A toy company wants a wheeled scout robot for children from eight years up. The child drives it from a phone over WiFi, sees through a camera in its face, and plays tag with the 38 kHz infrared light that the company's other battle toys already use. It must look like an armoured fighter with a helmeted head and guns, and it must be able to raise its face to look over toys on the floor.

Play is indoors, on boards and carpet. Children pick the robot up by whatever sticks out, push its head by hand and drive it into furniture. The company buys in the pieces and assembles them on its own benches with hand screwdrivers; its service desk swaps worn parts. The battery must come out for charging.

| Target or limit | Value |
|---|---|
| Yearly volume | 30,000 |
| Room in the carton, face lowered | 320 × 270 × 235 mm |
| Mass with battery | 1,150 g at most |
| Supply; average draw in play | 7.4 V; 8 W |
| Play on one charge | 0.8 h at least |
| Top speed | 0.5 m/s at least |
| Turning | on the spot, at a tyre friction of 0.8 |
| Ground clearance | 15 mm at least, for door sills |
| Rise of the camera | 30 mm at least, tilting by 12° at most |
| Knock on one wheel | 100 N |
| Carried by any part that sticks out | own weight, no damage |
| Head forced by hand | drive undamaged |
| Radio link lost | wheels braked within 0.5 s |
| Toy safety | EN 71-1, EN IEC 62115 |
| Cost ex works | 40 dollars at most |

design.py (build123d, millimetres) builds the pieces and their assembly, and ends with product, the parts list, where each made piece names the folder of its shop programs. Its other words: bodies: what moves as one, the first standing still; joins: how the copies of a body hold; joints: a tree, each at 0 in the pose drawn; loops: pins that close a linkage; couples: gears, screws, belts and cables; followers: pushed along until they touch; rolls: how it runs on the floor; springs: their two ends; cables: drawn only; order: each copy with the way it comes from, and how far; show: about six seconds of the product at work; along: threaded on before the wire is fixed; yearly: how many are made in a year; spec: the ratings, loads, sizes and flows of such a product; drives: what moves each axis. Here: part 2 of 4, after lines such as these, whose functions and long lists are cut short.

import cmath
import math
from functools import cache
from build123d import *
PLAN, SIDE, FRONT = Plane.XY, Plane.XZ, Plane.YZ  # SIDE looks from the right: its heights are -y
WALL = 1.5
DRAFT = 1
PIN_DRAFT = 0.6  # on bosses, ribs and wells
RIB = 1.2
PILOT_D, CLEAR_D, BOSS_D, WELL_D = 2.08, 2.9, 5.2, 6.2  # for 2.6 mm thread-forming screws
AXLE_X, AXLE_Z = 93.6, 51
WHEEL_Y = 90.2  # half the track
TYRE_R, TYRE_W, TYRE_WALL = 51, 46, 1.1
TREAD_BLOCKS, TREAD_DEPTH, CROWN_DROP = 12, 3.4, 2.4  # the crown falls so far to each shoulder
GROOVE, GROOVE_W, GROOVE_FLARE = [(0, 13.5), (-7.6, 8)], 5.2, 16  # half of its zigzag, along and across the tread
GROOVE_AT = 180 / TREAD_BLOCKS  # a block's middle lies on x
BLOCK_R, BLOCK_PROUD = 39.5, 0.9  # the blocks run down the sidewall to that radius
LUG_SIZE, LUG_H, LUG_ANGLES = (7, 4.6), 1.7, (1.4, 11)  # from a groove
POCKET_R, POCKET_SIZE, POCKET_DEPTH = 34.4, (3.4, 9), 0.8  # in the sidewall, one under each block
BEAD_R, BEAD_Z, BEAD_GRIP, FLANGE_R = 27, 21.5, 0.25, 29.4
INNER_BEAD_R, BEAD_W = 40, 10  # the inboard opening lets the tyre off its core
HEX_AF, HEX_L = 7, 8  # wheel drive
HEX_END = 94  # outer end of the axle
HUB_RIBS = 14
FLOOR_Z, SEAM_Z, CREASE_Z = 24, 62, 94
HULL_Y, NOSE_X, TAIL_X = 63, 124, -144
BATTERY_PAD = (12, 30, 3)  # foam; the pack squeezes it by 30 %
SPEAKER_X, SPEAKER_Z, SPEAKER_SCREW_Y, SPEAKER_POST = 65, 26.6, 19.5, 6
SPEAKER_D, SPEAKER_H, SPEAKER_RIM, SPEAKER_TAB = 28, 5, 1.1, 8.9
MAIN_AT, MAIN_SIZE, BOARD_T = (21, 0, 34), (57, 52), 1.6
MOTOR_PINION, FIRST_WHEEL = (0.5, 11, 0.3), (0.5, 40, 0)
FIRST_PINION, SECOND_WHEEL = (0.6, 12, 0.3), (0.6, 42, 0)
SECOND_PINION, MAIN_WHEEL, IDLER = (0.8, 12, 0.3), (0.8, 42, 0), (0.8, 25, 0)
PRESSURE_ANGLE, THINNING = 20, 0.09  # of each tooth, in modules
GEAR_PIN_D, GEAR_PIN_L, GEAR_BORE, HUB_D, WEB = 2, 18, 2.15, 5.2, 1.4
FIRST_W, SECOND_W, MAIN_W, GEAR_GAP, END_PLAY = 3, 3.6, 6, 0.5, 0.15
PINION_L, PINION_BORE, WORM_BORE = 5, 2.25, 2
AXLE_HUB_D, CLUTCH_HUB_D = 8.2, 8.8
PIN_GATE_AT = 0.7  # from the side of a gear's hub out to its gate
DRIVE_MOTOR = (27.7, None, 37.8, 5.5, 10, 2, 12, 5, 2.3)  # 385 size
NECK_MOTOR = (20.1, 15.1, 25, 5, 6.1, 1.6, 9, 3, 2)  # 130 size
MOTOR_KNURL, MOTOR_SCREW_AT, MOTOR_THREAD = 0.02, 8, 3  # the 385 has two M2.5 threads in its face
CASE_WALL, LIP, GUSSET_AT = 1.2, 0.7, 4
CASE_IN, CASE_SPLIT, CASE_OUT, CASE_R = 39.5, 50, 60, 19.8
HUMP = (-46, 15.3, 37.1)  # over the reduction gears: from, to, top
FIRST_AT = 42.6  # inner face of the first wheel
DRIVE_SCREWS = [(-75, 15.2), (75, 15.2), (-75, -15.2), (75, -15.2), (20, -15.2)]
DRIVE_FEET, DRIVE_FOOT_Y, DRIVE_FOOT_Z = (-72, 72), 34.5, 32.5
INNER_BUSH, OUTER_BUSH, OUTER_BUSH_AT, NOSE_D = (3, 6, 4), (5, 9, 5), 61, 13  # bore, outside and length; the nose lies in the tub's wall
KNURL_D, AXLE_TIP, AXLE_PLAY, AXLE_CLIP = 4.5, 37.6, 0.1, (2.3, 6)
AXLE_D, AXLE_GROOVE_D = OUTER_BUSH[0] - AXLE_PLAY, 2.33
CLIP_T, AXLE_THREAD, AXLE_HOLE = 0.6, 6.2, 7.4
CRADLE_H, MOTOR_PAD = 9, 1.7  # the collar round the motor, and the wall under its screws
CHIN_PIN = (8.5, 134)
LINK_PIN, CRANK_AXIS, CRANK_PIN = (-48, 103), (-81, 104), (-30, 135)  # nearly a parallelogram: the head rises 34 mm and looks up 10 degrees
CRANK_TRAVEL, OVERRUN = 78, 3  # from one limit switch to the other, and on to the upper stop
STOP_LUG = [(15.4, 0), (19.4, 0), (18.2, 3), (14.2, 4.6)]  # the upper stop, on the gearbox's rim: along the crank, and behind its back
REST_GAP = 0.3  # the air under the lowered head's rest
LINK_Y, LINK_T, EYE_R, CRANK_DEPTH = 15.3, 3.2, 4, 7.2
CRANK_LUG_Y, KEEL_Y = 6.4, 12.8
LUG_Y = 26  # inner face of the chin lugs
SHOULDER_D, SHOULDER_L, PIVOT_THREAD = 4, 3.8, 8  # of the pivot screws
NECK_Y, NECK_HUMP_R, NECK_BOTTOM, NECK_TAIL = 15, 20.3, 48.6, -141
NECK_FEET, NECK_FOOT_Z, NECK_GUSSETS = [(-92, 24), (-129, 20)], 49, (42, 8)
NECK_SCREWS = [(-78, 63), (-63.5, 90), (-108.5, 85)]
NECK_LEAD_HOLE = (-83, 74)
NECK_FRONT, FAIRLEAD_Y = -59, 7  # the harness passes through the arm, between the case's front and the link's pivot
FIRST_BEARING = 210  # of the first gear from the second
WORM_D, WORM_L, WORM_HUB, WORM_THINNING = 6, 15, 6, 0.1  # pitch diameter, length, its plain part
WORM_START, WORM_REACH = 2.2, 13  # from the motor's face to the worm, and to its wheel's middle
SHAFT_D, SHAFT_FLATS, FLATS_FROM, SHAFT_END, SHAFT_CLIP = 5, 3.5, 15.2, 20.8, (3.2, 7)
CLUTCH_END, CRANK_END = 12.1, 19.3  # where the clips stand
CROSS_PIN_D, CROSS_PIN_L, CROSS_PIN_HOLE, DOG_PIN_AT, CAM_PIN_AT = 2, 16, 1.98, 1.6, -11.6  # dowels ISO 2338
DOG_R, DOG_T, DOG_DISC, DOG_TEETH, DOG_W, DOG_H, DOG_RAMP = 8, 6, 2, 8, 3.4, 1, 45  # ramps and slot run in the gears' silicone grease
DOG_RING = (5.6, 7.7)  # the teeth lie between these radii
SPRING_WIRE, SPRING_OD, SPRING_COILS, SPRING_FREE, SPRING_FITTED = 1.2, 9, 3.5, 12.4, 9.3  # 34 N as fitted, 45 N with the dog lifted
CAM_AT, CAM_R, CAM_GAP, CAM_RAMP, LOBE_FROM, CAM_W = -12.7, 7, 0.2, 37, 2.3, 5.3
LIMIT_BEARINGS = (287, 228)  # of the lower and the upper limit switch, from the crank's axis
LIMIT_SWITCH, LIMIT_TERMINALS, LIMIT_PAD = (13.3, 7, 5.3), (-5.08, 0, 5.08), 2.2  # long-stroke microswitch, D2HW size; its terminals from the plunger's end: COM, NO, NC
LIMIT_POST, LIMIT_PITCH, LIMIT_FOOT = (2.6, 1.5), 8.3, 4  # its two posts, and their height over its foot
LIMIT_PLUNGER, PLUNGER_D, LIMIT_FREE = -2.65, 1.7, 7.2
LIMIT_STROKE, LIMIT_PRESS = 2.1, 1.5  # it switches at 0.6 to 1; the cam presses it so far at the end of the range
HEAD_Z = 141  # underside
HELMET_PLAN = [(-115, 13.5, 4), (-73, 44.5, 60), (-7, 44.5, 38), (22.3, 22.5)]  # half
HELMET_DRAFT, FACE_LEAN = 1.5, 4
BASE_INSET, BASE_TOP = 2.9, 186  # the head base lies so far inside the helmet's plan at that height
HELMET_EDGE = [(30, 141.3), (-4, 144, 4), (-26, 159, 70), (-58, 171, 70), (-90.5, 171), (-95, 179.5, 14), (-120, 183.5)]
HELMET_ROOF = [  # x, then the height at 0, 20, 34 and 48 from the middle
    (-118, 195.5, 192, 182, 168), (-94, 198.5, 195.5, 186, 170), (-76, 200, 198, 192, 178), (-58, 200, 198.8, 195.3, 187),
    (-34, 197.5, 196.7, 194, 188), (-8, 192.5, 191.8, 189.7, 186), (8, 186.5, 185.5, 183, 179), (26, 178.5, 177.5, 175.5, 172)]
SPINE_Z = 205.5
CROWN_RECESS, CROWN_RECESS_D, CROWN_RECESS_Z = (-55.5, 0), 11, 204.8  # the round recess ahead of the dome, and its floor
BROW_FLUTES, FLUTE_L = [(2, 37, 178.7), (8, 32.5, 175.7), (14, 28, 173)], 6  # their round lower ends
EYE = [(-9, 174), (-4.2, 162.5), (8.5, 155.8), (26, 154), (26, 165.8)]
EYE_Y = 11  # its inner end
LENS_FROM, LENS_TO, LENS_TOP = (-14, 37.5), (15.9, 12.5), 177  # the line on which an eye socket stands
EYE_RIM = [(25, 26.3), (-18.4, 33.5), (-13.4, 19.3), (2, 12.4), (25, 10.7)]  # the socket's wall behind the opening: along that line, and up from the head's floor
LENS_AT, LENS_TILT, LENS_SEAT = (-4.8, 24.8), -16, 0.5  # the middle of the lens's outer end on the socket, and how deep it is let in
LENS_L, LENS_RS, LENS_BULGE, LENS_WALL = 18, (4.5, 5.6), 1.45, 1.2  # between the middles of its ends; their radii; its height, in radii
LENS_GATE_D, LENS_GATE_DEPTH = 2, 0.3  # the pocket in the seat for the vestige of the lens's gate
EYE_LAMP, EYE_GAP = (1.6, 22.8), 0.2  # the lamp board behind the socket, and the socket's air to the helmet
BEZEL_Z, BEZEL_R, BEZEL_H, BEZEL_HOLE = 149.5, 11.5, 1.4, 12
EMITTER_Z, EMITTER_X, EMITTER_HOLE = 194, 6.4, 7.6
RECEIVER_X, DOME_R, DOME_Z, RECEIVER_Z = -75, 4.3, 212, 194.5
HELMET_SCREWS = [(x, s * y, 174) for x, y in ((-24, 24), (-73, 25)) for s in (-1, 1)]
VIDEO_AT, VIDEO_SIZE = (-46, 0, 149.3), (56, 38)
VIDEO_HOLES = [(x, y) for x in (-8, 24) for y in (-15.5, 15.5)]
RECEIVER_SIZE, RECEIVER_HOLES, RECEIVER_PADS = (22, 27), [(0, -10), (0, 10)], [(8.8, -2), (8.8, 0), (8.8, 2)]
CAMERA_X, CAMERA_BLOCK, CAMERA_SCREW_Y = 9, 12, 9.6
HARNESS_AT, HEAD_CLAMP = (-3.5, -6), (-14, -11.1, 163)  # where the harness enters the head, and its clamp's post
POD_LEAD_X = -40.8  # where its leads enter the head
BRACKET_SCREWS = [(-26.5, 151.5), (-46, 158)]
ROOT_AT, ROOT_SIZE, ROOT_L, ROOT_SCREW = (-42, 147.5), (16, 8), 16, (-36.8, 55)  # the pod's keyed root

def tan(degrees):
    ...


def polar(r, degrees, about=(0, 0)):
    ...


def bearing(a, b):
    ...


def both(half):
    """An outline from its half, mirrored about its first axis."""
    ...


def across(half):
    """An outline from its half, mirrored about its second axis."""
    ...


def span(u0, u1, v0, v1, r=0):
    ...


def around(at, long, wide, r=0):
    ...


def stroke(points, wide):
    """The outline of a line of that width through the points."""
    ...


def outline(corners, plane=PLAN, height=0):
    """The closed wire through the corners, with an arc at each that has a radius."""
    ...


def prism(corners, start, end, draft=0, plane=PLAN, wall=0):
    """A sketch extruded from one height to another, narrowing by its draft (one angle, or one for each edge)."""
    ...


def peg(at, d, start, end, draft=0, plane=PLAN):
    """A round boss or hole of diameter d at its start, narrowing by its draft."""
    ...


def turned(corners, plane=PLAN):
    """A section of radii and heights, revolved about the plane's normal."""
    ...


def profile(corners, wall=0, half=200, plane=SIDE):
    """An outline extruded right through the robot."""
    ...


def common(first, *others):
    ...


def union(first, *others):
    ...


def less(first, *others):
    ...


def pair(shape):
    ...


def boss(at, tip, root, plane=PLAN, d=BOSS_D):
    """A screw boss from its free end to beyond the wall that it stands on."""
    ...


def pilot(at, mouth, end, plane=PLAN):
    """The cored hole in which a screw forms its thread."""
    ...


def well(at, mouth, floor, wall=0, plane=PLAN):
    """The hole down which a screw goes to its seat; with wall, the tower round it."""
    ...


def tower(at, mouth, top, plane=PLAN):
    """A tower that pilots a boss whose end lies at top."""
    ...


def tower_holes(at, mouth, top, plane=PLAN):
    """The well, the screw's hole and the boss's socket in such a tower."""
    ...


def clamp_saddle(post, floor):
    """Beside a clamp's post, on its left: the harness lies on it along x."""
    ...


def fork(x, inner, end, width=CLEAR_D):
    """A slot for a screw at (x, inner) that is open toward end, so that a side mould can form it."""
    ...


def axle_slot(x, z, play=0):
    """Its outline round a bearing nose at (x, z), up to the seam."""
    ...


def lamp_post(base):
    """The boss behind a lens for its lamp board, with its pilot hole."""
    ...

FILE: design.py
def make_battery_pad():
    with BuildPart() as pad:
        with BuildSketch():
            RectangleRounded(*BATTERY_PAD[:2], 2)
        extrude(amount=BATTERY_PAD[2])
    return pad.part


def make_speaker_clamp():
    """A ring that holds the speaker's rim; z = 0 lies on the tub's posts."""
    r = SPEAKER_D / 2
    with BuildPart() as clamp:
        with BuildSketch():
            SlotOverall(2 * SPEAKER_SCREW_Y + 7, 7, rotation=90)
            Circle(r)
            Circle(r - 2, mode=Mode.SUBTRACT)
            with Locations((0, -SPEAKER_SCREW_Y), (0, SPEAKER_SCREW_Y)):
                Circle(CLEAR_D / 2, mode=Mode.SUBTRACT)
        extrude(amount=WALL)
        add(turned([(r - 2, 0), (r - 0.2, 0), (r - 0.5, SPEAKER_RIM - SPEAKER_POST), (r - 1.8, SPEAKER_RIM - SPEAKER_POST)]))
    return clamp.part


# ---------------------------------------------------------------- wheels: z is outward, 0 in the middle of the tyre


def crowned(crown, half, corner, foot):
    """A ring with a round crown and round shoulders, from the radius foot outward."""
    with BuildSketch(SIDE, mode=Mode.PRIVATE) as section:
        with BuildLine():
            ThreePointArc((crown - CROWN_DROP, -half), (crown, 0), (crown - CROWN_DROP, half))
            Polyline((crown - CROWN_DROP, half), (foot, half), (foot, -half), (crown - CROWN_DROP, -half))
        make_face()
        fillet(section.vertices().group_by(Axis.X)[-1], corner)
    return Solid.revolve(section.sketch.face(), 360, Axis.Z)


def round_tyre(shape, turn=0):
    """A copy for each tread block."""
    return [Rot(0, 0, turn + 360 * k / TREAD_BLOCKS) * shape for k in range(TREAD_BLOCKS)]


def tread_groove(wall=0):
    """It is narrowest under its floor, and widens both toward the tread and down the sidewall."""
    zigzag, waist = stroke(both([(0, TYRE_W), *GROOVE]), GROOVE_W), TYRE_R - LUG_H - TREAD_DEPTH - CROWN_DROP
    return union(*[prism(zigzag, waist, end, -GROOVE_FLARE, FRONT, -wall) for end in (TYRE_R + 1, BLOCK_R - 3)])


@cache
def tyre_form(wall=0):
    """Carcass and tread blocks; with a wall, their hollow, which keeps the wall even."""
    crown, half = TYRE_R - LUG_H - wall, TYRE_W / 2 - wall
    blocks = less(crowned(crown, half + BLOCK_PROUD, 1.6 - wall, BLOCK_R + wall), *round_tyre(tread_groove(wall), GROOVE_AT))
    return union(crowned(crown - TREAD_DEPTH, half, 3 - wall, BEAD_R - 3), *blocks.solids())


def tyre_room():
    """The hollow with both bead openings, and the seats for the wheel face and the rim's flange."""
    lip, far = BEAD_Z - BEAD_W, TYRE_W / 2 + 2
    outer = [(BEAD_R - BEAD_GRIP, BEAD_Z), (BEAD_R - BEAD_GRIP, lip + 0.4), (BEAD_R, lip), (BEAD_R + 1.2, lip), (BEAD_R + 1.5, BEAD_Z - 2), (FLANGE_R + 0.9, BEAD_Z - 2), (FLANGE_R + 2.2, far - 2.5), (FLANGE_R + 2.2, far)]
    inner = [(INNER_BEAD_R, -far), (INNER_BEAD_R, 2 - BEAD_Z), (INNER_BEAD_R + 2.6, 2 - BEAD_Z), (TYRE_R, -BEAD_Z), (TYRE_R, -far)]
    beads = [turned([*outer, (BEAD_R - BEAD_GRIP, far)]), turned(inner)]
    seats = [turned([(0, BEAD_Z), (FLANGE_R + 0.3, BEAD_Z), (FLANGE_R + 1.3, far), (0, far)]), turned([(0, -BEAD_Z), (INNER_BEAD_R + 2.6, -BEAD_Z), (INNER_BEAD_R + 3.4, -far), (0, -far)])]
    hollow = less(tyre_form(TYRE_WALL), *beads, *round_tyre(sidewall_pocket(TYRE_WALL)))
    return union(hollow, peg((0, 0), 2 * (BEAD_R - BEAD_GRIP), -far, far), peg((0, 0), 2 * INNER_BEAD_R, -far, 3 - BEAD_Z), *seats)


def sidewall_pocket(wall=0):
    return prism(around((POCKET_R, 0), *POCKET_SIZE), TYRE_W / 2 - POCKET_DEPTH - wall, TYRE_W / 2 + 0.2, -25, wall=-wall / 2)


def make_tyre():
    lugs = [Rot(0, 0, a) * prism(around((0, 0), *LUG_SIZE), TYRE_R - LUG_H - 0.4, TYRE_R - 0.06, 22, FRONT) for a in LUG_ANGLES]
    with BuildPart() as tyre:
        add(tyre_form())
        with PolarLocations(0, TREAD_BLOCKS, GROOVE_AT):
            add(lugs)
        with PolarLocations(0, TREAD_BLOCKS):
            add(sidewall_pocket(), mode=Mode.SUBTRACT)
        add(tyre_room(), mode=Mode.SUBTRACT)
    return tyre.part


def hexagon(af):
    return [polar(af / math.sqrt(3), 60 * k) for k in range(6)]


def make_rim():
    web, far, seat = HEX_END - WHEEL_Y, TYRE_W / 2, INNER_BEAD_R + 0.85
    outside = [(seat + 1.55, -far), (seat + 1.55, -BEAD_Z), (seat, -BEAD_Z), (seat - 0.05, 2.2 - BEAD_Z), (BEAD_R + 0.45, web + CASE_WALL), (BEAD_R + 0.27, BEAD_Z)]
    with BuildPart() as rim:
        add(turned([(1.65, web), (BEAD_R - 0.3, web), (seat - 1.25, 1.9 - BEAD_Z), (seat - 1.2, -far), *outside, (BEAD_R - 0.95, BEAD_Z), (BEAD_R - 1.12, web + CASE_WALL), (1.65, web + CASE_WALL)]))
        add(peg((0, 0), 11.5, web, web - HEX_L, DRAFT))
        with PolarLocations(0, 6):
            add(common(prism(span(4.5, BEAD_R + 2, -0.6, 0.6), web, web - HEX_L + 1, PIN_DRAFT), turned([(0, web), (BEAD_R + 0.3, web), (BEAD_R + 1.4, web - 2), (5, web - HEX_L + 1.5), (0, web - HEX_L + 1.5)])))
        with PolarLocations(17, 6, 30):
            add(peg((0, 0), 11, web, web + CASE_WALL, -3), mode=Mode.SUBTRACT)
        add([prism(hexagon(HEX_AF + 0.1), web, web - HEX_L, -PIN_DRAFT), prism(hexagon(HEX_AF + 0.2), web - HEX_L + 0.5, web - HEX_L - 0.1, -45)], mode=Mode.SUBTRACT)
    return rim.part


def make_wheel_face():
    seat, top = HEX_END - WHEEL_Y + CASE_WALL, TYRE_W / 2 + 0.2
    with BuildPart() as face:
        add(turned([(1.65, seat), (4.6, seat), (4.9, top - 3.2), (12, top - 5.2), (21.3, top - 5.6), (22, top - 3.2), (BEAD_R - 1.5, top - 3.2), (BEAD_R - 1.05, BEAD_Z - 0.6), (BEAD_R - 1.05, BEAD_Z), (FLANGE_R, BEAD_Z),
                    (FLANGE_R - 0.1, top - 0.4), (FLANGE_R - 0.6, top), (21.5, top), (20, top - 4), (18.4, top - 4), (17, top - 2.2, 1), (12.8, top - 2.2), (12.2, top - 3.4), (6.5, top - 1.3),
                    (6.2, top - 0.4), (4.6, top - 0.4), (4.4, top - 1.2), (3.4, top - 1.4), (3.15, seat + WALL), (1.65, seat + WALL)]))
        with PolarLocations(0, HUB_RIBS, 180 / HUB_RIBS):
            add(common(prism([(5.8, -0.6), (11.7, -1.5), (11.7, 1.5), (5.8, 0.6)], top - 3.8, top, 3), profile([(5, top - 4), (13, top - 4), (13, top - 2.8), (5, top - 0.45)])))
        for turn in (-20, 20):  # pockets in sunk sectors, with a pad between each pair
            with PolarLocations(0, 3, turn):
                add([prism(span(19, 25, -2.8, 2.8), top - 1.9, top + 1, -10), prism([polar(16, -9), polar(32, -9), polar(32, 9), polar(16, 9)], top - 0.5, top + 1, -10)], mode=Mode.SUBTRACT)
    return face.part


# ---------------------------------------------------------------- gears

SECOND_AT = FIRST_W + GEAR_GAP  # each lane of gears, from the first wheel's inner face
MAIN_LANE = SECOND_AT + SECOND_W + GEAR_GAP


def pitch_r(gear):
    return gear[0] * gear[1] / 2


def tip_r(gear):
    return pitch_r(gear) + gear[0] * (1 + gear[2])


def root_r(gear):
    return pitch_r(gear) - gear[0] * (1.25 - gear[2])


def centres(a, b):
    return pitch_r(a) + pitch_r(b) + a[0] * (a[2] + b[2])


def meshed(driver, at, angle, follower, to):
    """The angle at which the follower's gaps meet the driver's teeth."""
    way = bearing(at, to)
    return way + 180 + 180 / follower[1] - (angle - way) * driver[1] / follower[1]


def teeth(gear, start, end):
    """A spur gear with a tooth on its x axis; each involute flank is an arc through root, pitch circle and tip."""
    module, count, shift = gear
    base = pitch_r(gear) * math.cos(math.radians(PRESSURE_ANGLE))
    involute = lambda r: math.tan(math.acos(min(base / r, 1))) - math.acos(min(base / r, 1))
    thick = module * (math.pi / 2 + 2 * shift * tan(PRESSURE_ANGLE) - THINNING)
    radii = (root_r(gear), pitch_r(gear) + module * shift, tip_r(gear))
    flank = [(r, math.degrees(thick / 2 / pitch_r(gear) + involute(pitch_r(gear)) - involute(r))) for r in radii]
    arcs = [[(*polar(r, 360 * k / count + s * half), start) for r, half in flank[::-s]] for k in range(count) for s in (-1, 1)]
    edges = [e for arc, after in zip(arcs, arcs[1:] + arcs[:1]) for e in (Edge.make_three_point_arc(*arc), Edge.make_line(arc[2], after[0]))]
    return Solid.extrude(Face(Wire(edges)), (0, 0, end - start))


def recess(gear, hub_r, face, depth):
    """It cores a wheel out between hub and rim."""
    rim = root_r(gear) - 2 * gear[0]
    return turned([(hub_r, face), (rim, face), (rim - 0.1, face + depth), (hub_r + 0.1, face + depth)])


def gate_lug(hub_r, face, depth):
    """It takes the gate beside the hub, so that the vestige turns clear of the boss or clip on which the hub bears."""
    return prism(span(hub_r - WEB / 2, hub_r + PIN_GATE_AT + WEB / 2, -WEB / 2, WEB / 2, 0.5), face, face + depth, -DRAFT)


def bore(d, start, end):
    """With a lead-in at both ends."""
    return turned([(0, start), (d / 2 + 0.3, start), (d / 2, start + 0.3), (d / 2, end - 0.3), (d / 2 + 0.3, end), (0, end)])


def spur_gear(wheel, hole, hub=HUB_D):
    deep = (MAIN_W - WEB) / 2
    with BuildPart() as gear:
        add(teeth(wheel, 0, MAIN_W))
        add([recess(wheel, hub / 2, 0, deep), recess(wheel, hub / 2, MAIN_W, -deep), bore(hole, 0, MAIN_W)], mode=Mode.SUBTRACT)
        add(gate_lug(hub / 2, MAIN_W, -deep))
    return gear.part


def compound_gear(wheel, wide, pinion, long):
    with BuildPart() as gear:
        add(teeth(wheel, 0, wide))
        add(teeth(pinion, wide, long))
        add([recess(wheel, HUB_D / 2, 0, wide - WEB), bore(GEAR_BORE, 0, long)], mode=Mode.SUBTRACT)
        add(gate_lug(HUB_D / 2, 0, wide - WEB))
    return gear.part


def make_first_gear():
    return compound_gear(FIRST_WHEEL, FIRST_W, FIRST_PINION, SECOND_AT + SECOND_W)


def make_second_gear():
    return compound_gear(SECOND_WHEEL, SECOND_W, SECOND_PINION, SECOND_W + GEAR_GAP + MAIN_W)


def make_centre_gear():
    return spur_gear(MAIN_WHEEL, GEAR_BORE)


def make_idler():
    return spur_gear(IDLER, GEAR_BORE)


def make_axle_gear():
    return spur_gear(MAIN_WHEEL, KNURL_D - 0.08, AXLE_HUB_D)


def make_pinion():
    with BuildPart() as pinion:
        add(teeth(MOTOR_PINION, 0, PINION_L))
        add(peg((0, 0), PINION_BORE, 0, PINION_L), mode=Mode.SUBTRACT)
    return pinion.part


# ---------------------------------------------------------------- drive units

SECOND_PLACE = (0, centres(SECOND_PINION, MAIN_WHEEL))
FIRST_PLACE = (-centres(FIRST_PINION, SECOND_WHEEL), SECOND_PLACE[1])
MOTOR_PLACE = (FIRST_PLACE[0] - centres(MOTOR_PINION, FIRST_WHEEL), SECOND_PLACE[1])
IDLER_XS = [centres(MAIN_WHEEL, IDLER) + k * centres(IDLER, IDLER) for k in range(3)]
AXLES = [(-AXLE_X, 0), (AXLE_X, 0)]


def drive_pins():
    """Each pin's place, and the two faces of its gear."""
    main = FIRST_AT + MAIN_LANE
    return [(FIRST_PLACE, FIRST_AT, main - GEAR_GAP), (SECOND_PLACE, FIRST_AT + SECOND_AT, main + MAIN_W),
            *[((x, 0), main, main + MAIN_W) for x in (0, *IDLER_XS, *[-x for x in IDLER_XS])]]


def drive_outline():
    end, (back, front, top) = AXLE_X + CASE_R, HUMP
    r = CASE_R - 0.1
    return [(-end, -CASE_R, r), (end, -CASE_R, r), (end, CASE_R, r), (front + 10, CASE_R, 12), (front - 2, top, 15), (back, top, 10), (back, CASE_R, 6), (-end, CASE_R, r)]


def case_form(corners, split, back, wall=0):
    """Half a gear case, from its joint to its back; with a wall, the room inside it."""
    return prism(corners, split, back + math.copysign(wall, split - back), DRAFT, wall=wall)


def case_lip(corners, split, play=0):
    """It keeps the grease in; with play, its rebate in the other half."""
    return less(prism(corners, split, split + LIP + play, 3, wall=CASE_WALL / 2 - play), prism(corners, split - 1, split + 2 * LIP, wall=CASE_WALL + play))


def pin_boss(at, tip, root):
    return peg(at, 4.6, tip, root, -DRAFT)


def pin_seat(at, mouth, floor):
    way = math.copysign(1, floor - mouth)
    return [peg(at, GEAR_PIN_D + 0.03, floor, mouth, -PIN_DRAFT), peg(at, GEAR_PIN_D + 0.7, mouth, mouth + way * 0.4, 45)]


def case_foot(x, z, wall_y, screw_y, high=8):
    """A forked tab that stands out from a case's back, with a gusset at each side."""
    way = math.copysign(1, screw_y - wall_y)
    end, level = screw_y + way * 3.5, Plane((0, z, 0), x_dir=(1, 0, 0), z_dir=(0, 1, 0))
    tab = prism(span(x - 4.8, x + 4.8, z, z + WALL), wall_y - way * 0.5, end, PIN_DRAFT, wall=-abs(screw_y - wall_y) * tan(PIN_DRAFT))
    slope = [(z + 1, wall_y - way * 0.5), (z + high, wall_y - way * 0.5), (z + 1, end - way * 1.5)]
    gussets = [common(prism(around((x + s * GUSSET_AT, z + 0.6 + high / 2), RIB, high), wall_y - way * 0.5, end, PIN_DRAFT), profile(slope, plane=FRONT)) for s in (-1, 1)]
    return less(union(tab, *gussets), prism(fork(x, -screw_y, -end - way), -1, WALL + 1, plane=level))


def motor_can(motor, at, start, end, grow=0, draft=0):
    """A can's outline, with its flats, if it has any, toward y."""
    can = peg(at, motor[0] + 2 * grow, start, end, draft)
    return common(can, prism(around(at, 40, motor[1] + 2 * grow), start, end, draft)) if motor[1] else can


def motor_screws():
    return [(MOTOR_PLACE[0], MOTOR_PLACE[1] + s * MOTOR_SCREW_AT) for s in (-1, 1)]


def bush_seat(at, bush, mouth, way):
    """With the way for the axle behind it."""
    inside, outside, long = bush
    return [peg(at, outside - 0.08, mouth, mouth + way * long), peg(at, outside + 0.6, mouth, mouth + way * 0.4, 45), peg(at, inside + 1, mouth, mouth + way * 12, -PIN_DRAFT)]

def make_drive_case():
    corners, floor, rim, gear, shoulder = drive_outline(), CASE_IN + CASE_WALL, CASE_IN - CRADLE_H, FIRST_AT + MAIN_LANE - END_PLAY, CASE_IN + INNER_BUSH[2] + RIB
    with BuildPart() as case:
        add(case_form(corners, CASE_SPLIT, CASE_IN))
        stands = [prism(around((x, v + math.copysign(2, v)), BOSS_D, BOSS_D + 4, 2.5), CASE_SPLIT, CASE_IN, -PIN_DRAFT) for x, v in DRIVE_SCREWS]
        add(less(case_form(corners, CASE_SPLIT, CASE_IN, CASE_WALL), *stands), mode=Mode.SUBTRACT)
        add([case_lip(corners, CASE_SPLIT), *[pin_boss(p, low - END_PLAY, floor - 0.5) for p, low, _ in drive_pins()]])
        add([s for p in AXLES for s in (peg(p, INNER_BUSH[1] + 2.8, floor - 0.5, shoulder, DRAFT), peg(p, 7.8, gear, floor, -DRAFT))])  # the axle gear's hub bears on it
        add([case_foot(x, DRIVE_FOOT_Z - AXLE_Z, CASE_IN, DRIVE_FOOT_Y) for x in DRIVE_FEET])
        add([motor_can(DRIVE_MOTOR, MOTOR_PLACE, CASE_IN, rim, 1.3, PIN_DRAFT), *[peg(p, 6, CASE_IN + MOTOR_PAD, floor - 0.5, -10) for p in motor_screws()]])
        add([motor_can(DRIVE_MOTOR, MOTOR_PLACE, CASE_IN, rim, 0.1, -PIN_DRAFT), peg(MOTOR_PLACE, DRIVE_MOTOR[4] + 0.1, CASE_IN, floor + 1)], mode=Mode.SUBTRACT)
        add([*[peg(p, 2.8, CASE_IN, floor + 1) for p in motor_screws()], *[pilot(p, CASE_SPLIT, floor) for p in DRIVE_SCREWS]], mode=Mode.SUBTRACT)
        add([h for p, low, _ in drive_pins() for h in pin_seat(p, low - END_PLAY, floor)], mode=Mode.SUBTRACT)
        add([h for p in AXLES for h in (*bush_seat(p, INNER_BUSH, CASE_IN, 1), peg(p, KNURL_D + 0.5, shoulder - 0.2, gear, -PIN_DRAFT))], mode=Mode.SUBTRACT)
    return case.part


def case_towers(screws, split, back):
    return [peg(p, WELL_D + 2 * RIB, split, back, -PIN_DRAFT) for p in screws]


def case_wells(screws, split, back):
    return [h for p in screws for h in (well(p, back + 1, split + WALL), peg(p, CLEAR_D, split, split + WALL))]


def tongue(x):
    """It fills the tub's slot over a bearing nose, so that the rim of the upper shell bears the wheel's load."""
    top = SEAM_Z - AXLE_Z
    cores = [prism(span(*sorted((x + s * RIB / 2, x + s * (NOSE_D / 2 - RIB))), 0, top - WALL), CASE_OUT, HULL_Y + 1, -DRAFT) for s in (-1, 1)]
    return less(prism(axle_slot(x, 0), CASE_OUT, HULL_Y), *cores, prism(span(x - NOSE_D, x + NOSE_D, -NOSE_D, 0), CASE_OUT, HULL_Y))


def make_drive_cover():
    corners, floor, nose = drive_outline(), CASE_OUT - CASE_WALL, OUTER_BUSH_AT + OUTER_BUSH[2]
    with BuildPart() as cover:
        add(case_form(corners, CASE_SPLIT, CASE_OUT))
        add([less(case_form(corners, CASE_SPLIT, CASE_OUT, CASE_WALL), *case_towers(DRIVE_SCREWS, CASE_SPLIT, CASE_OUT)), case_lip(corners, CASE_SPLIT, 0.08)], mode=Mode.SUBTRACT)
        add([pin_boss(p, high + END_PLAY, floor + 0.5) for p, _, high in drive_pins()])
        add([s for p in AXLES for s in (peg(p, NOSE_D, CASE_OUT, nose, DRAFT), tongue(p[0]), peg(p, 8.6, FIRST_AT + MAIN_LANE + MAIN_W + GEAR_GAP, floor + 0.5, -DRAFT))])
        add([h for p, _, high in drive_pins() for h in pin_seat(p, high + END_PLAY, CASE_IN + CASE_WALL + GEAR_PIN_L + 0.1)], mode=Mode.SUBTRACT)
        add(case_wells(DRIVE_SCREWS, CASE_SPLIT, CASE_OUT) + [h for p in AXLES for h in bush_seat(p, OUTER_BUSH, nose, -1)], mode=Mode.SUBTRACT)
    return cover.part


def axle_steps():
    """The stub axle's radii and where each step begins, from its tip to its hexagon; it runs at full size through the outer bush, without a step."""
    inner, lead, gear = (INNER_BUSH[0] - AXLE_PLAY) / 2, KNURL_D / 2 - 0.1, FIRST_AT + MAIN_LANE
    bush = CASE_IN + INNER_BUSH[2] + RIB
    return [(inner - 0.3, AXLE_TIP), (inner, AXLE_TIP + 0.4), (inner, bush), (lead, bush + 1), (lead, gear - 0.8), (KNURL_D / 2, gear - 0.4), (KNURL_D / 2, gear + MAIN_W - 0.2),
            (AXLE_D / 2, gear + MAIN_W + 0.1), (AXLE_D / 2, HEX_END - HEX_L)]


def axle_groove():
    return CASE_IN - 0.15 - CLIP_T, CASE_IN - 0.1


def make_axle():
    with BuildPart() as axle:
        add(turned([(0, AXLE_TIP), *axle_steps(), (0, HEX_END - HEX_L)]))
        with BuildSketch(PLAN.offset(HEX_END)):
            RegularPolygon(HEX_AF / 2, 6, major_radius=False)
        extrude(amount=-HEX_L)
        add(less(peg((0, 0), AXLE_D, *axle_groove()), peg((0, 0), AXLE_GROOVE_D, *axle_groove())), mode=Mode.SUBTRACT)
        add(turned([(0, HEX_END), (1.5, HEX_END), (1.5, HEX_END - AXLE_THREAD), (1.25, HEX_END - AXLE_THREAD), (1.25, HEX_END - AXLE_HOLE), (0, HEX_END - AXLE_HOLE)]), mode=Mode.SUBTRACT)
    return axle.part


# ---------------------------------------------------------------- neck: x and height as on the robot, z toward its right

NECK_SECOND = (CRANK_AXIS[0], CRANK_AXIS[1] - centres(SECOND_PINION, MAIN_WHEEL))
NECK_FIRST = polar(centres(FIRST_PINION, SECOND_WHEEL), FIRST_BEARING, NECK_SECOND)
NECK_MOTOR_AT = (NECK_FIRST[0] - WORM_REACH, NECK_FIRST[1] - pitch_r(FIRST_WHEEL) - WORM_D / 2)  # its face
NECK_LANE = -FIRST_W / 2  # of the first wheel
CRANK_ANGLE = bearing(CRANK_AXIS, CRANK_PIN)
WORM_LEAD = math.pi * FIRST_WHEEL[0]
CRANK_L = math.dist(CRANK_AXIS, CRANK_PIN)


def neck_pins():
    """Each pin's place, the two faces of its gear, and its own left end."""
    return [(NECK_FIRST, NECK_LANE, NECK_LANE + MAIN_LANE - GEAR_GAP, -7), (NECK_SECOND, NECK_LANE + SECOND_AT, CLUTCH_END, NECK_Y - 1.1 - GEAR_PIN_L)]


def neck_outline():
    (x, z), r, eye = CRANK_AXIS, NECK_HUMP_R, EYE_R + 0.3
    hump = [polar(r / math.cos(math.radians(20)), a, CRANK_AXIS) + (r - 0.2,) for a in (40, 80, 120, 160)]
    arm = [(NECK_FRONT, 93), (LINK_PIN[0] + eye, LINK_PIN[1] - 3.4, 4), (LINK_PIN[0] + eye, LINK_PIN[1] + eye - 0.4, 4), (-61.4, 109.4)]
    return [(NECK_TAIL, NECK_BOTTOM, 2), (-72.5, NECK_BOTTOM, 4), (-72.5, 66), (NECK_FRONT, 82, 5), *arm, *hump, (x - r, 90.5), (-113, 90.5, 5), (-113, 73.4), (NECK_TAIL, 73.4, 2)]


def fairlead(way):
    """The middle of the arm is left open: the harness passes behind the pivot's round boss."""
    return prism(span(NECK_FRONT + 0.5, LINK_PIN[0] + 10, 91, 115), way * FAIRLEAD_Y, -way, -3)


def pivot_boss(way):
    return peg(LINK_PIN, 6, 0, way * NECK_Y, -PIN_DRAFT)


def crank_stop(way):
    """The raised crank's back lands flat on it, and the case's rim under it takes the blow."""
    lug = prism(STOP_LUG, way * NECK_Y, way * (LINK_Y + LINK_T - 0.4), DRAFT)
    return Pos(*CRANK_AXIS) * Rot(0, 0, CRANK_ANGLE + CRANK_TRAVEL + OVERRUN) * Pos(0, CRANK_DEPTH / 2) * lug


def limit_place(k):
    """Of a limit switch, on its pads on the left wall of the neck case."""
    turn = Rot(0, 0, LIMIT_BEARINGS[k] + 90)
    return Pos(*CRANK_AXIS, CASE_WALL + LIMIT_PAD - NECK_Y) * turn * Pos(-LIMIT_PLUNGER, -CAM_R - CAM_GAP - LIMIT_FREE)


def neck_motor_place():
    return Location(Plane((*NECK_MOTOR_AT, 0), x_dir=(0, 1, 0), z_dir=(1, 0, 0)))


def neck_half(way, stands):
    """What both halves of the neck case have: right (1) or left (-1)."""
    corners, back, (x, z), long = neck_outline(), way * NECK_Y, NECK_MOTOR_AT, NECK_MOTOR[2]
    ribs = [prism(span(u, u + WEB, low, high), back, 0, PIN_DRAFT) for u, low, high in
            ((x - 0.07, 40, z + 9), (x - 7, 40, 80), (x - 18, 40, 80), (x - long - WEB + 0.07, z - 5, z + 5))]
    ribs += [prism(span(u - WEB / 2, u + WEB / 2, 40, NECK_FOOT_Z + 7.8), back, 0, PIN_DRAFT) for u in (NECK_FEET[0][0] - GUSSET_AT, NECK_FEET[0][0] + GUSSET_AT)]  # behind the front foot's gussets
    ribs.append(prism(span(NECK_FRONT - CASE_WALL, NECK_FRONT + 0.7, 92, 112), back, 0, PIN_DRAFT))  # it shuts the gears off from the arm
    pins = [pin_boss(p, high + END_PLAY if way > 0 else low - END_PLAY, back - way * CASE_WALL / 2) for p, low, high, _ in neck_pins()]  # the second gear's left one stands out past the joint
    hubs = [peg(CRANK_AXIS, 8.4, way * (CLUTCH_END + CLIP_T + 0.2), back, -DRAFT), pivot_boss(way), prism(span(LINK_PIN[0] - 2, LINK_PIN[0] + 9, 92, 112), back, 0, PIN_DRAFT)]
    room = less(case_form(corners, 0, back, CASE_WALL), *ribs, *hubs, *stands)
    motor = [neck_motor_place() * s for s in (motor_can(NECK_MOTOR, (0, 0), -0.5, 0.5 - long, 0.05), peg((0, 0), NECK_MOTOR[4] + 0.1, 2, -long - 2))]
    shaft = peg(CRANK_AXIS, SHAFT_D + 0.2, -NECK_Y, NECK_Y)
    shell = less(case_form(corners, 0, back), room, *motor, shaft, pilot(LINK_PIN, back, 0), less(fairlead(way), pivot_boss(way)))
    return union(shell, *pins, crank_stop(way), *[case_foot(u, NECK_FOOT_Z, back, way * y, high) for (u, y), high in zip(NECK_FEET, NECK_GUSSETS)])


def make_right_neck_case():
    with BuildPart() as case:
        add(neck_half(1, case_towers(NECK_SCREWS, 0, NECK_Y)))
        add([case_lip(neck_outline(), 0, 0.08), *case_wells(NECK_SCREWS, 0, NECK_Y)], mode=Mode.SUBTRACT)
        add([h for p, _, high, end in neck_pins() for h in pin_seat(p, high + END_PLAY, end + GEAR_PIN_L + 0.1)], mode=Mode.SUBTRACT)
    return case.part


def make_left_neck_case():
    floor = CASE_WALL - NECK_Y
    pad = [(0, -LIMIT_PAD - 0.5), (2.55, -LIMIT_PAD - 0.5), (2.5, 0), (LIMIT_POST[0] / 2 + 0.35, 0), (LIMIT_POST[0] / 2 + 0.05, -0.3), (LIMIT_POST[0] / 2 + 0.05, -LIMIT_PAD), (0, -LIMIT_PAD)]
    stands = [prism(around((x + math.copysign(2, x - NECK_FIRST[0]), z), BOSS_D + 4, BOSS_D, 2.5), 0, -NECK_Y, -PIN_DRAFT) for x, z in NECK_SCREWS]
    with BuildPart() as case:
        add(neck_half(-1, stands))
        add(less(case_lip(neck_outline(), 0), fairlead(-1)))
        add([limit_place(k) * turned(pad, PLAN.shift_origin((s * LIMIT_PITCH / 2, 0, 0))) for k in (0, 1) for s in (-1, 1)])
        add([h for p, low, _, end in neck_pins() for h in (*pin_seat(p, low - END_PLAY, end), peg(p, 1.6, end, floor, PIN_DRAFT))], mode=Mode.SUBTRACT)
        add([pilot(p, 0, floor) for p in NECK_SCREWS], mode=Mode.SUBTRACT)
        with BuildSketch(PLAN.offset(floor)):  # for the plugs of motor and switches
            with Locations((NECK_MOTOR_AT[0] - NECK_MOTOR[2] - 3.8, NECK_MOTOR_AT[1])):
                SlotOverall(17, 4.7, rotation=90)
            with Locations(NECK_LEAD_HOLE):
                Circle(3)
        extrude(amount=-CASE_WALL, mode=Mode.SUBTRACT)
    return case.part


def worm_groove():
    """Its width at the root and at the tip."""
    module = FIRST_WHEEL[0]
    return [WORM_LEAD / 2 + WORM_THINNING + 2 * tan(PRESSURE_ANGLE) * module * h for h in (-1.25, 1)]


def make_worm():
    """Single start, right hand; a groove crosses its x axis at the wheel's middle."""
    module, middle = FIRST_WHEEL[0], WORM_REACH - WORM_START
    root, tip, (narrow, wide) = WORM_D / 2 - 1.25 * module, WORM_D / 2 + module, worm_groove()
    over = wide + 0.1 * tan(PRESSURE_ANGLE)
    section = Face(outline([(root, -narrow / 2), (tip + 0.05, -over / 2), (tip + 0.05, over / 2), (root, narrow / 2)], SIDE))
    turn = Solid.sweep(section, Edge.make_helix(WORM_LEAD, WORM_LEAD, WORM_D / 2), is_frenet=True)
    with BuildPart() as worm:
        add(turned([(WORM_BORE / 2, 0), (root - 0.1, 0), (root - 0.1, WORM_HUB), (tip, WORM_HUB), (tip, WORM_L - 0.5), (tip - 0.5, WORM_L), (WORM_BORE / 2, WORM_L)]))
        for k in range(-4, 4):
            add(Pos(0, 0, middle + k * WORM_LEAD) * turn, mode=Mode.SUBTRACT)
    return worm.part


def flatted(start, end, play=0):
    """The section of the crank shaft's ends; their flats face x."""
    return common(peg((0, 0), SHAFT_D + 2 * play, start, end), prism(around((0, 0), SHAFT_FLATS + 2 * play, 2 * SHAFT_D), start, end))


def flatted_bore(start, end, play):
    return [flatted(start, end, play), *[peg((0, 0), SHAFT_D + 2 * play + 0.6, z, z + way * 0.35, 45) for z, way in ((start, 1), (end, -1))]]


def shaft_grooves():
    return [sorted((z, z + math.copysign(CLIP_T + 0.05, z))) for z in (CLUTCH_END, CRANK_END, -CRANK_END)]


def make_crank_shaft():
    with BuildPart() as shaft:
        Cylinder(SHAFT_D / 2, 2 * SHAFT_END)
        chamfer(shaft.edges().filter_by(GeomType.CIRCLE), 0.3)
        add([prism(span(x * SHAFT_FLATS / 2, x * SHAFT_D, -SHAFT_D, SHAFT_D), z * FLATS_FROM, z * SHAFT_END) for x in (-1, 1) for z in (-1, 1)], mode=Mode.SUBTRACT)
        add([less(peg((0, 0), 2 * SHAFT_D, *g), peg((0, 0), SHAFT_CLIP[0], *g)) for g in shaft_grooves()], mode=Mode.SUBTRACT)
        add([peg((0, z), CROSS_PIN_HOLE, -SHAFT_D, SHAFT_D, 0, FRONT) for z in (DOG_PIN_AT, CAM_PIN_AT)], mode=Mode.SUBTRACT)
    return shaft.part


def dog_teeth(base, play=0):
    """Ramped teeth on a ring, pointing along z; with play, their notches."""
    tooth = across([(DOG_W / 2 + play, base), (DOG_W / 2 + play - DOG_H / tan(DOG_RAMP), base + DOG_H + play)])
    return [Rot(0, 0, 360 * k / DOG_TEETH) * prism(tooth, DOG_RING[0] - 3 * play, DOG_RING[1] + 3 * play, plane=FRONT) for k in range(DOG_TEETH)]


def pin_slot(floor, mouth):
    """In which a cross pin lies, along x."""
    return prism(around((0, 0), 2 * CROSS_PIN_L, CROSS_PIN_D + 0.2), floor, mouth, -PIN_DRAFT)


def make_clutch_gear():
    """It runs free on the shaft, and the dog's teeth lie in its notches."""
    back = CLUTCH_HUB_D / 2, MAIN_W, -3
    with BuildPart() as gear:
        add(teeth(MAIN_WHEEL, 0, MAIN_W))
        add([recess(MAIN_WHEEL, DOG_R + 1.2, 0, 1.4), recess(MAIN_WHEEL, *back), bore(SHAFT_D + 0.2, 0, MAIN_W), *dog_teeth(0, 0.04)], mode=Mode.SUBTRACT)
        add(gate_lug(*back))
    return gear.part


def make_clutch_dog():
    """It slides on the shaft, and drives its cross pin by a slot; z = 0 lies against the clutch gear."""
    with BuildPart() as dog:
        add(union(peg((0, 0), SPRING_OD + 0.6, 0, -DOG_T, DRAFT), prism(around((0, 0), 2 * CROSS_PIN_L, CROSS_PIN_D + 4.2), 0, -DOG_T, DRAFT), prism(around((0, 0), 20, 20), 0, -DOG_DISC)))
        add(peg((0, 0), 2 * DOG_R, 0, -DOG_T, PIN_DRAFT), mode=Mode.INTERSECT)
        add(dog_teeth(0))
        add([pin_slot(-DOG_DISC, -DOG_T), bore(SHAFT_D + 0.2, -DOG_T, 0)], mode=Mode.SUBTRACT)
    return dog.part


def make_clutch_spring():
    with BuildPart() as spring:
        with BuildSketch():
            Circle(SPRING_OD / 2)
            Circle(SPRING_OD / 2 - SPRING_WIRE, mode=Mode.SUBTRACT)
        extrude(amount=SPRING_FITTED)
    return spring.part


def spring_seat():
    return CLUTCH_END - MAIN_W - DOG_T - SPRING_FITTED


def cam_lobe():
    """For a plunger on the x axis, which stands on its ramp at the end of the range."""
    ball = polar(-PLUNGER_D / 2, -CAM_RAMP, (CAM_R + CAM_GAP + LIMIT_PRESS + PLUNGER_D / 2, 0))
    foot, top = polar(-3.7, 90 - CAM_RAMP, ball), polar(0.5, 90 - CAM_RAMP, ball)
    return [foot, top, polar(math.hypot(*top), 20), polar(CAM_R - 0.5, 45), polar(CAM_R - 1.5, 15)]


def make_limit_cam():
    """A lobe for each limit switch; it seats the spring, which holds it on its cross pin."""
    lobes = [(cam_lobe(), LIMIT_BEARINGS[0]), ([(u, -v) for u, v in cam_lobe()], LIMIT_BEARINGS[1] - CRANK_TRAVEL)]
    with BuildPart() as cam:
        add(peg((0, 0), 2 * CAM_R, 0, CAM_W))
        add([Rot(0, 0, a - CRANK_ANGLE) * prism(lobe, LOBE_FROM, CAM_W) for lobe, a in lobes])
        add([peg((0, 0), SPRING_OD + 0.3, spring_seat() - CAM_AT, CAM_W, -2), bore(SHAFT_D + 0.1, 0, spring_seat() - CAM_AT), pin_slot(CAM_PIN_AT + CROSS_PIN_D / 2 - CAM_AT, 0)], mode=Mode.SUBTRACT)
    return cam.part


def make_crank():
    """One of two alike; their webs close the gap between them and guard the harness."""
    face = LINK_Y + LINK_T
    with BuildPart() as crank:
        add(prism(span(0, CRANK_L, -CRANK_DEPTH / 2, CRANK_DEPTH / 2), LINK_Y, face, DRAFT))
        add([peg((0, 0), 11.6, LINK_Y, CRANK_END, DRAFT), peg((CRANK_L, 0), 2 * EYE_R, LINK_Y, face, DRAFT)])
        add(prism(span(NECK_HUMP_R + 3.5, CRANK_L - 10, -0.85, 0.85), LINK_Y, 0.1, PIN_DRAFT))
        add(prism(span(8, CRANK_L - 12, -1.8, 1.8, 1), face - 1.4, face, -5), mode=Mode.SUBTRACT)
        add([*flatted_bore(LINK_Y, CRANK_END, 0.03), Pos(CRANK_L, 0) * bore(SHOULDER_D + 0.2, LINK_Y, face)], mode=Mode.SUBTRACT)
    return crank.part


def link_holes(reach=LUG_Y):
    """On its right side."""
    long = math.dist(LINK_PIN, CHIN_PIN)
    return [peg((0, 0), SHOULDER_D + 0.2, LINK_Y - 1, reach), pilot((long, 0), LUG_Y - 0.3, LUG_Y - 1.1 - PIVOT_THREAD)]


def make_neck_link():
    long, face = math.dist(LINK_PIN, CHIN_PIN), LINK_Y + LINK_T
    section = profile([(0, LINK_Y), (5, LINK_Y + 0.06), (5, face - 0.06), (0, face), (-5, face - 0.06), (-5, LINK_Y + 0.06)], plane=FRONT)
    rail = union(common(section, union(prism(span(0, long, -3, 3), 0, LUG_Y), peg((0, 0), 2 * EYE_R, 0, LUG_Y))), peg((long, 0), 6.6, LINK_Y - 0.6, LUG_Y - 0.3))
    with BuildPart() as link:
        add([rail, rail.mirror(PLAN)])
        add(prism(both([(14, LINK_Y + 1), (long - 20, LINK_Y + 1), (long - 2, LUG_Y - 0.6), (long + 2, LUG_Y - 0.6)]), 0, WALL, plane=SIDE))  # the web flares out to carry the chin bosses
        add([h for hole in link_holes() for h in (hole, hole.mirror(PLAN))], mode=Mode.SUBTRACT)
    return link.part


# ---------------------------------------------------------------- head


def helmet_plan(wall=0):
    drafts = [HELMET_DRAFT] * 8
    drafts[3] = FACE_LEAN
    return prism(both(HELMET_PLAN), HEAD_Z - 1, 215, drafts, wall=wall)


def helmet_roof(wall=0):
    sections = []
    for x, *heights in HELMET_ROOF:
        half = [(y, z - wall * grow) for y, z, grow in zip((0, 20, 34, 48), heights, (1.05, 1.08, 1.25, 1.45))]
        arc = [Vector(x, s * y, z) for s, row in ((-1, half[:0:-1]), (1, half)) for y, z in row]
        feet = [arc[-1], Vector(x, 48, 130), Vector(x, -48, 130), arc[0]]
        sections.append(Wire([Edge.make_spline(arc, parameters=list(range(7))), *[Edge.make_line(a, b) for a, b in zip(feet, feet[1:])]]))
    return Solid.make_loft(sections)


@cache
def helmet_form(wall=0):
    spine = common(prism(both([(-125, 11), (-80, 23.5, 60), (-44, 24.5, 60), (0, 18.5)]), 180, 210, 12, wall=wall),
                   profile([(-125, 170), (30, 170), (30, 178.6), (-50, SPINE_Z + 0.6, 40), (-78, SPINE_Z, 150), (-125, 196)], wall))
    crest = common(prism(span(-47, 20, -11, 11), 178, 208, 3, wall=wall), profile([(-60, 175), (13, 175), (3, 201.3), (-60, 206)], wall))
    drums = [peg((y, 178), 43 - 2 * wall, -85 + wall, -72 - wall, 0, FRONT) for y in (-21, 21)]
    hoops = [] if wall else [peg((y, 178), 44.4, x, x + 1.6, 0, FRONT) for y in (-21, 21) for x in (-84.4, -74.2)]
    blocks = pair(prism(span(-94.4, -84, 16, 28), 184, 193.5 - wall, 3, wall=wall))
    scoop = common(prism([(-7.5, 60), (-7.5, 36), (-38, 33.2, 100), (-62, 32.5), (-70.5, 26), (-70.5, 60)], 178, 206, [-20, -10, -10, -10, -3, 0], wall=-wall),
                   profile([(65, 172.6), (65, 215), (15, 215), (15, 196.6)], -wall, plane=FRONT))
    return common(less(union(helmet_roof(wall), spine, crest, *drums, *hoops, *blocks), *pair(scoop)), helmet_plan(wall))


def helmet_clearing(rise=0, reach=125):
    edge = [(x, z + rise, *r) for x, z, *r in HELMET_EDGE]
    return profile([(reach, edge[0][1]), *edge, (-reach, edge[-1][1]), (-reach, 90), (reach, 90)])


def eye_opening(reach=50):
    return prism(EYE, EYE_Y, reach, -DRAFT, SIDE, 0.4)


def face_holes(reach=30):
    return [peg((0, BEZEL_Z), BEZEL_HOLE, 17, reach, 0, FRONT), peg((0, EMITTER_Z), EMITTER_HOLE, -1, reach, 0, FRONT), peg((0, EMITTER_Z), 9.9, EMITTER_X, reach, 0, FRONT)]


def lens_plane(side=-1):
    """The middle of an eye socket's foot; its normal points out of the head."""
    (x0, y0), (x1, y1) = LENS_FROM, LENS_TO
    return Plane(((x0 + x1) / 2, side * (y0 + y1) / 2, HEAD_Z + WALL), x_dir=(side * (x0 - x1), y0 - y1, 0), z_dir=(y0 - y1, side * (x1 - x0), 0))


def make_helmet():
    posts = [(RECEIVER_X, y) for _, y in RECEIVER_HOLES]
    stops = [prism(around((0, 0), 8, 1.6), LENS_TOP + 0.2, 200, -PIN_DRAFT, Plane((*tuple(lens_plane(s).origin)[:2], 0), x_dir=lens_plane(s).z_dir)) for s in (-1, 1)]
    bosses = [*[boss(p, p[2], 210) for p in HELMET_SCREWS], *[boss(p, RECEIVER_Z + BOARD_T, 210) for p in posts], *stops]
    under_recess = peg(CROWN_RECESS, CROWN_RECESS_D + WALL, CROWN_RECESS_Z - WALL, 210, -20)  # it keeps the wall even
    pilots = [*[pilot(p, p[2], p[2] + 19) for p in HELMET_SCREWS], *[pilot(p, RECEIVER_Z + BOARD_T, SPINE_Z - WALL) for p in posts]]
    seams = [prism([(-12, low), (-9.4 - 0.05 * (204 - low), low + 0.6), (-9.2, top - 0.4), (9.2, top - 0.4), (9.4 + 0.05 * (204 - low), low + 0.6), (12, low), (12, 210), (-12, 210)], x - 0.5, x + 0.5, plane=FRONT)
             for x, low, top in ((-9, 194, 202.2), (-22.8, 198.5, 203.2), (-36.2, 202.6, 204.2))]
    flutes = [Pos(x, s * y, z) * turned([(0, -1), (1.1, -1, 0.8), (0.7, FLUTE_L), (0, FLUTE_L)]) for x, y, z in BROW_FLUTES for s in (-1, 1)]
    brow = less(prism(stroke(both([(-6, 37.5), (15.5, 20.5)]), 0.6), 178, 192, -PIN_DRAFT), helmet_roof(0.3))
    bead = common(helmet_plan(-0.5), helmet_clearing(2.2), prism(span(-120, 20, -50, 50), 130, 190))
    with BuildPart() as helmet:
        add(helmet_form())
        add([bead, peg((0, EMITTER_Z), 10.6, 3, EMITTER_X, 3, FRONT)])
        add([less(helmet_form(WALL), *bosses, under_recess), helmet_clearing()], mode=Mode.SUBTRACT)
        add([*pilots, *seams, *flutes, brow, *pair(eye_opening()), *face_holes(), peg((RECEIVER_X, 0), 2 * DOME_R + 0.3, 200, 210),
             *[peg((-65, y), 1.3, 200, 210) for y in (-3, 0, 3)], peg(CROWN_RECESS, CROWN_RECESS_D, CROWN_RECESS_Z, 210, -20), peg((-29.5, 0), 8, 203.3, 210, -20)], mode=Mode.SUBTRACT)
    return helmet.part


@cache
def head_base_form(wall=0):
    drafts = [DRAFT] * 8
    plan = prism(both([*HELMET_PLAN[:3], (21.6, 23)]), BASE_TOP, HEAD_Z - 1, drafts, wall=BASE_INSET + wall)
    return common(plan, profile([(40, HEAD_Z), (40, 200), (-117, 200), (-91, 170), (-89.5, HEAD_Z, 4)], wall))


def head_base_clearing(reach=125):
    return profile([(reach, 151), (-7, 151), (-45, 174), (-88, 174), (-99, 183), (-reach, 183), (-reach, 230), (reach, 230)])


def camera_notch(reach=21):
    return prism([(-4.6, BEZEL_Z - 4.6, 4.4), (4.6, BEZEL_Z - 4.6, 4.4), (4.9, 153), (-4.9, 153)], 14.5, reach, plane=FRONT)


def base_side():
    """The outside of the head base's right wall."""
    return Plane((0, BASE_INSET - HELMET_PLAN[1][1], BASE_TOP), x_dir=(1, 0, 0), z_dir=(0, -1, -tan(DRAFT)))


def base_side_holes(reach=45):
    """For the right bracket's screws and the pod's plug."""
    return [*[peg(p, PILOT_D, 33, reach, 0, SIDE) for p in BRACKET_SCREWS], prism(around((POD_LEAD_X, ROOT_AT[1]), 3.8, 5.4, 1), 38.5, reach, plane=SIDE)]


def crank_lug():
    """The left one, with its keel."""
    (x, z), root = CRANK_PIN, HEAD_Z + 0.5
    lug = common(profile([(x - 3.9, root), (x - 3.4, z - 3.4, 3.3), (x + 3.4, z - 3.4, 3.3), (x + 3.9, root)]), prism(span(x - 9, x + 9, CRANK_LUG_Y, LINK_Y - 0.3), root, z - 6, [PIN_DRAFT, 0, 0, 0]))
    keel = common(profile([(x - 24, root), (x - 2, z - 1), (x + 4, z - 1), (x + 20, root)]), prism(span(x - 30, x + 30, KEEL_Y, KEEL_Y + WALL), root, z - 6, PIN_DRAFT))
    return union(lug, keel)


def head_rest():
    """Two legs and a web under the head's back; they land on the walls of the neck gearbox when a hand presses the lowered head."""
    (x, z), root = CRANK_AXIS, HEAD_Z + 0.5
    foot = z + NECK_HUMP_R - NECK_Y * tan(DRAFT) + REST_GAP
    leg = common(profile([(x - 4, root), (x - 3, foot), (x + 3, foot), (x + 14, root)]), prism(span(x - 9, x + 20, KEEL_Y, KEEL_Y + 1.8), root, foot, PIN_DRAFT))
    return union(*pair(leg), prism(around((x, 0), WALL, 2 * KEEL_Y + 2), root, foot + 3, PIN_DRAFT))


def harness_mouth(wall=0):
    """A bell mouth in the head's floor that passes the harness's plug; with wall, the collar round it."""
    return prism(around(HARNESS_AT, 4.2, 12.6, 2), HEAD_Z + 3.5, HEAD_Z + (0.5 if wall else -0.5), -20, wall=-wall)


def lug_pocket(grow=0):
    return prism(span(CRANK_PIN[0] - 1.9, CRANK_PIN[0] + 1.9, CRANK_LUG_Y + WALL, LINK_Y - 0.3 - WALL), HEAD_Z + WALL + 1, CRANK_PIN[1] + 2.8 - grow, DRAFT, wall=-grow)


def crank_pilot(reach=LINK_Y):
    return peg(CRANK_PIN, PILOT_D - 0.16, CRANK_LUG_Y - 0.5, reach, -PIN_DRAFT, SIDE)

def make_head_base():
    floor = HEAD_Z + WALL
    posts = [*[(VIDEO_AT[0] + x, y, VIDEO_AT[2]) for x, y in VIDEO_HOLES], *[(CAMERA_X - 3, s * CAMERA_SCREW_Y, BEZEL_Z + CAMERA_BLOCK / 2) for s in (-1, 1)], HEAD_CLAMP]
    with BuildPart() as base:
        add(head_base_form())
        add([head_base_form(WALL), head_base_clearing()], mode=Mode.SUBTRACT)
        add([*[tower(p, floor - 0.5, p[2]) for p in HELMET_SCREWS], *[boss(p, p[2], floor - 0.5) for p in posts], clamp_saddle(HEAD_CLAMP, floor - 0.5), harness_mouth(RIB), head_rest()])
        for x, z in BRACKET_SCREWS:
            add(pair(prism(span(x - 2.9, x + 2.9, -40.2, -35), floor - 0.5, z + 3, PIN_DRAFT)))
        for side in (-1, 1):  # slots for the eye sockets
            at = lens_plane(side)
            foot = Plane(at.origin, x_dir=at.x_dir, z_dir=(0, 0, 1))
            half = math.dist(LENS_FROM, LENS_TO) / 2
            ends = [prism(around((s * (half - 1.5), 0), 5.6, 4.6), -0.5, 9, PIN_DRAFT, foot) for s in (-1, 1)]
            add(less(union(*ends), prism(around((0, 0), 2 * half + 0.2, WALL + 0.1), 0, 10, -PIN_DRAFT, foot)))
        camera = around((CAMERA_X, 0), CAMERA_BLOCK + 0.3, CAMERA_BLOCK + 0.3)  # its pocket
        add(less(prism(camera, floor - 0.5, BEZEL_Z - 3.2, PIN_DRAFT, wall=-1.5), prism(camera, BEZEL_Z - CAMERA_BLOCK / 2, BEZEL_Z, -PIN_DRAFT)))
        x, z = CHIN_PIN
        lug = [(x - 4.8, floor - 0.5), (x - 4.3, z - 4.3, 4.2), (x + 4.3, z - 4.3, 4.2), (x + 4.8, floor - 0.5)]
        add([*pair(common(profile(lug), prism(span(x - 9, x + 9, LUG_Y - 0.08, LUG_Y + LINK_T + 0.08), floor, z - 6, PIN_DRAFT))), *pair(crank_lug())])
        add([peg(CHIN_PIN, SHOULDER_D + 0.2, -35, 35, 0, SIDE), *pair(crank_pilot()), *pair(lug_pocket())], mode=Mode.SUBTRACT)
        add([h for p in HELMET_SCREWS for h in tower_holes(p, HEAD_Z - 1, p[2])], mode=Mode.SUBTRACT)
        add([pilot(p, p[2], floor - 0.3) for p in posts], mode=Mode.SUBTRACT)
        add([camera_notch(), harness_mouth(), *[h for hole in base_side_holes() for h in pair(hole)]], mode=Mode.SUBTRACT)
    return base.part


def lens_form(wall=0):
    """A bead that thickens toward the face's middle along x, and bulges along z."""
    thin, thick = (r - wall for r in LENS_RS)
    lean = math.degrees(math.asin((thick - thin) / LENS_L))
    with BuildPart(mode=Mode.PRIVATE) as bead:
        with BuildSketch():
            with BuildLine():
                ends = [CenterArc((0, 0), thin, 90 + lean, 90 - lean), CenterArc((LENS_L, 0), thick, 0, 90 + lean)]
                Line(ends[0] @ 0, ends[1] @ 1)
                Line(ends[0] @ 1, ends[1] @ 0)
            make_face()
        revolve(axis=Axis.X, revolution_arc=180)
    return bead.part.transform_geometry(Matrix([[1, 0, 0, 0], [0, 1, 0, 0], [0, 0, LENS_BULGE, 0], [0, 0, 0, 1]]))


def make_eye_lens():
    """z = 0 lies in its seat; the same lens serves both eyes, and is hollow for the lamp's light."""
    with BuildPart() as lens:
        add(lens_form())
        add(lens_form(LENS_WALL), mode=Mode.SUBTRACT)
    return lens.part


def lens_seat(side=-1):
    """Of a lens on its socket."""
    return Location((-side * LENS_AT[0], LENS_AT[1], WALL / 2 - LENS_SEAT), (0, 0, LENS_TILT if side < 0 else 180 - LENS_TILT))


@cache
def make_right_eye_socket():
    """It looks along z, and its wall reaches the helmet all round the opening. It stands on two legs at y = 0 and carries the lamp."""
    half, top, end = math.dist(LENS_FROM, LENS_TO) / 2, LENS_TOP - HEAD_Z - WALL, EYE_RIM[0][0] + 1
    plate = [(-half, 0), (5 - half, 0), (9 - half, 14), (2, 11), (half - 7, 9.6), (half - 5, 0), (half, 0), (half, 9.6), (end, 9.6), (end, 27.6), (4, top), (-half, top)]
    post, hole = lamp_post(-WALL / 2)
    with BuildPart() as socket:
        add(prism(plate, -WALL / 2, WALL / 2))
        add(common(prism(stroke(EYE_RIM, WALL - 0.1), 0, 11, PIN_DRAFT), prism(plate, 0, 12, wall=0.1)))
        add(lens_plane().to_local_coords(helmet_plan(WALL + EYE_GAP)), mode=Mode.INTERSECT)
        with Locations(EYE_LAMP):
            add(post)
            add(hole, mode=Mode.SUBTRACT)
        with BuildSketch(Plane(lens_seat())):  # the lens's seat
            Circle(LENS_RS[0] + 0.1)
            with Locations((LENS_L, 0)):
                Circle(LENS_RS[1] + 0.1)
            make_hull()
        extrude(amount=LENS_SEAT, mode=Mode.SUBTRACT)
        add(lens_seat() * peg((LENS_L + LENS_RS[1], 0), LENS_GATE_D, -LENS_GATE_DEPTH, LENS_SEAT, -DRAFT), mode=Mode.SUBTRACT)
        with BuildSketch(Plane(lens_seat())):  # a window at each side of the post
            Circle(3)
            with Locations((LENS_L - 2, 0)):
                SlotOverall(10.5, 6.6)
        extrude(amount=-WALL, mode=Mode.SUBTRACT)
    return socket.part


def make_left_eye_socket():
    with BuildPart() as socket:
        add(mirror(make_right_eye_socket(), FRONT, mode=Mode.PRIVATE))
    return socket.part
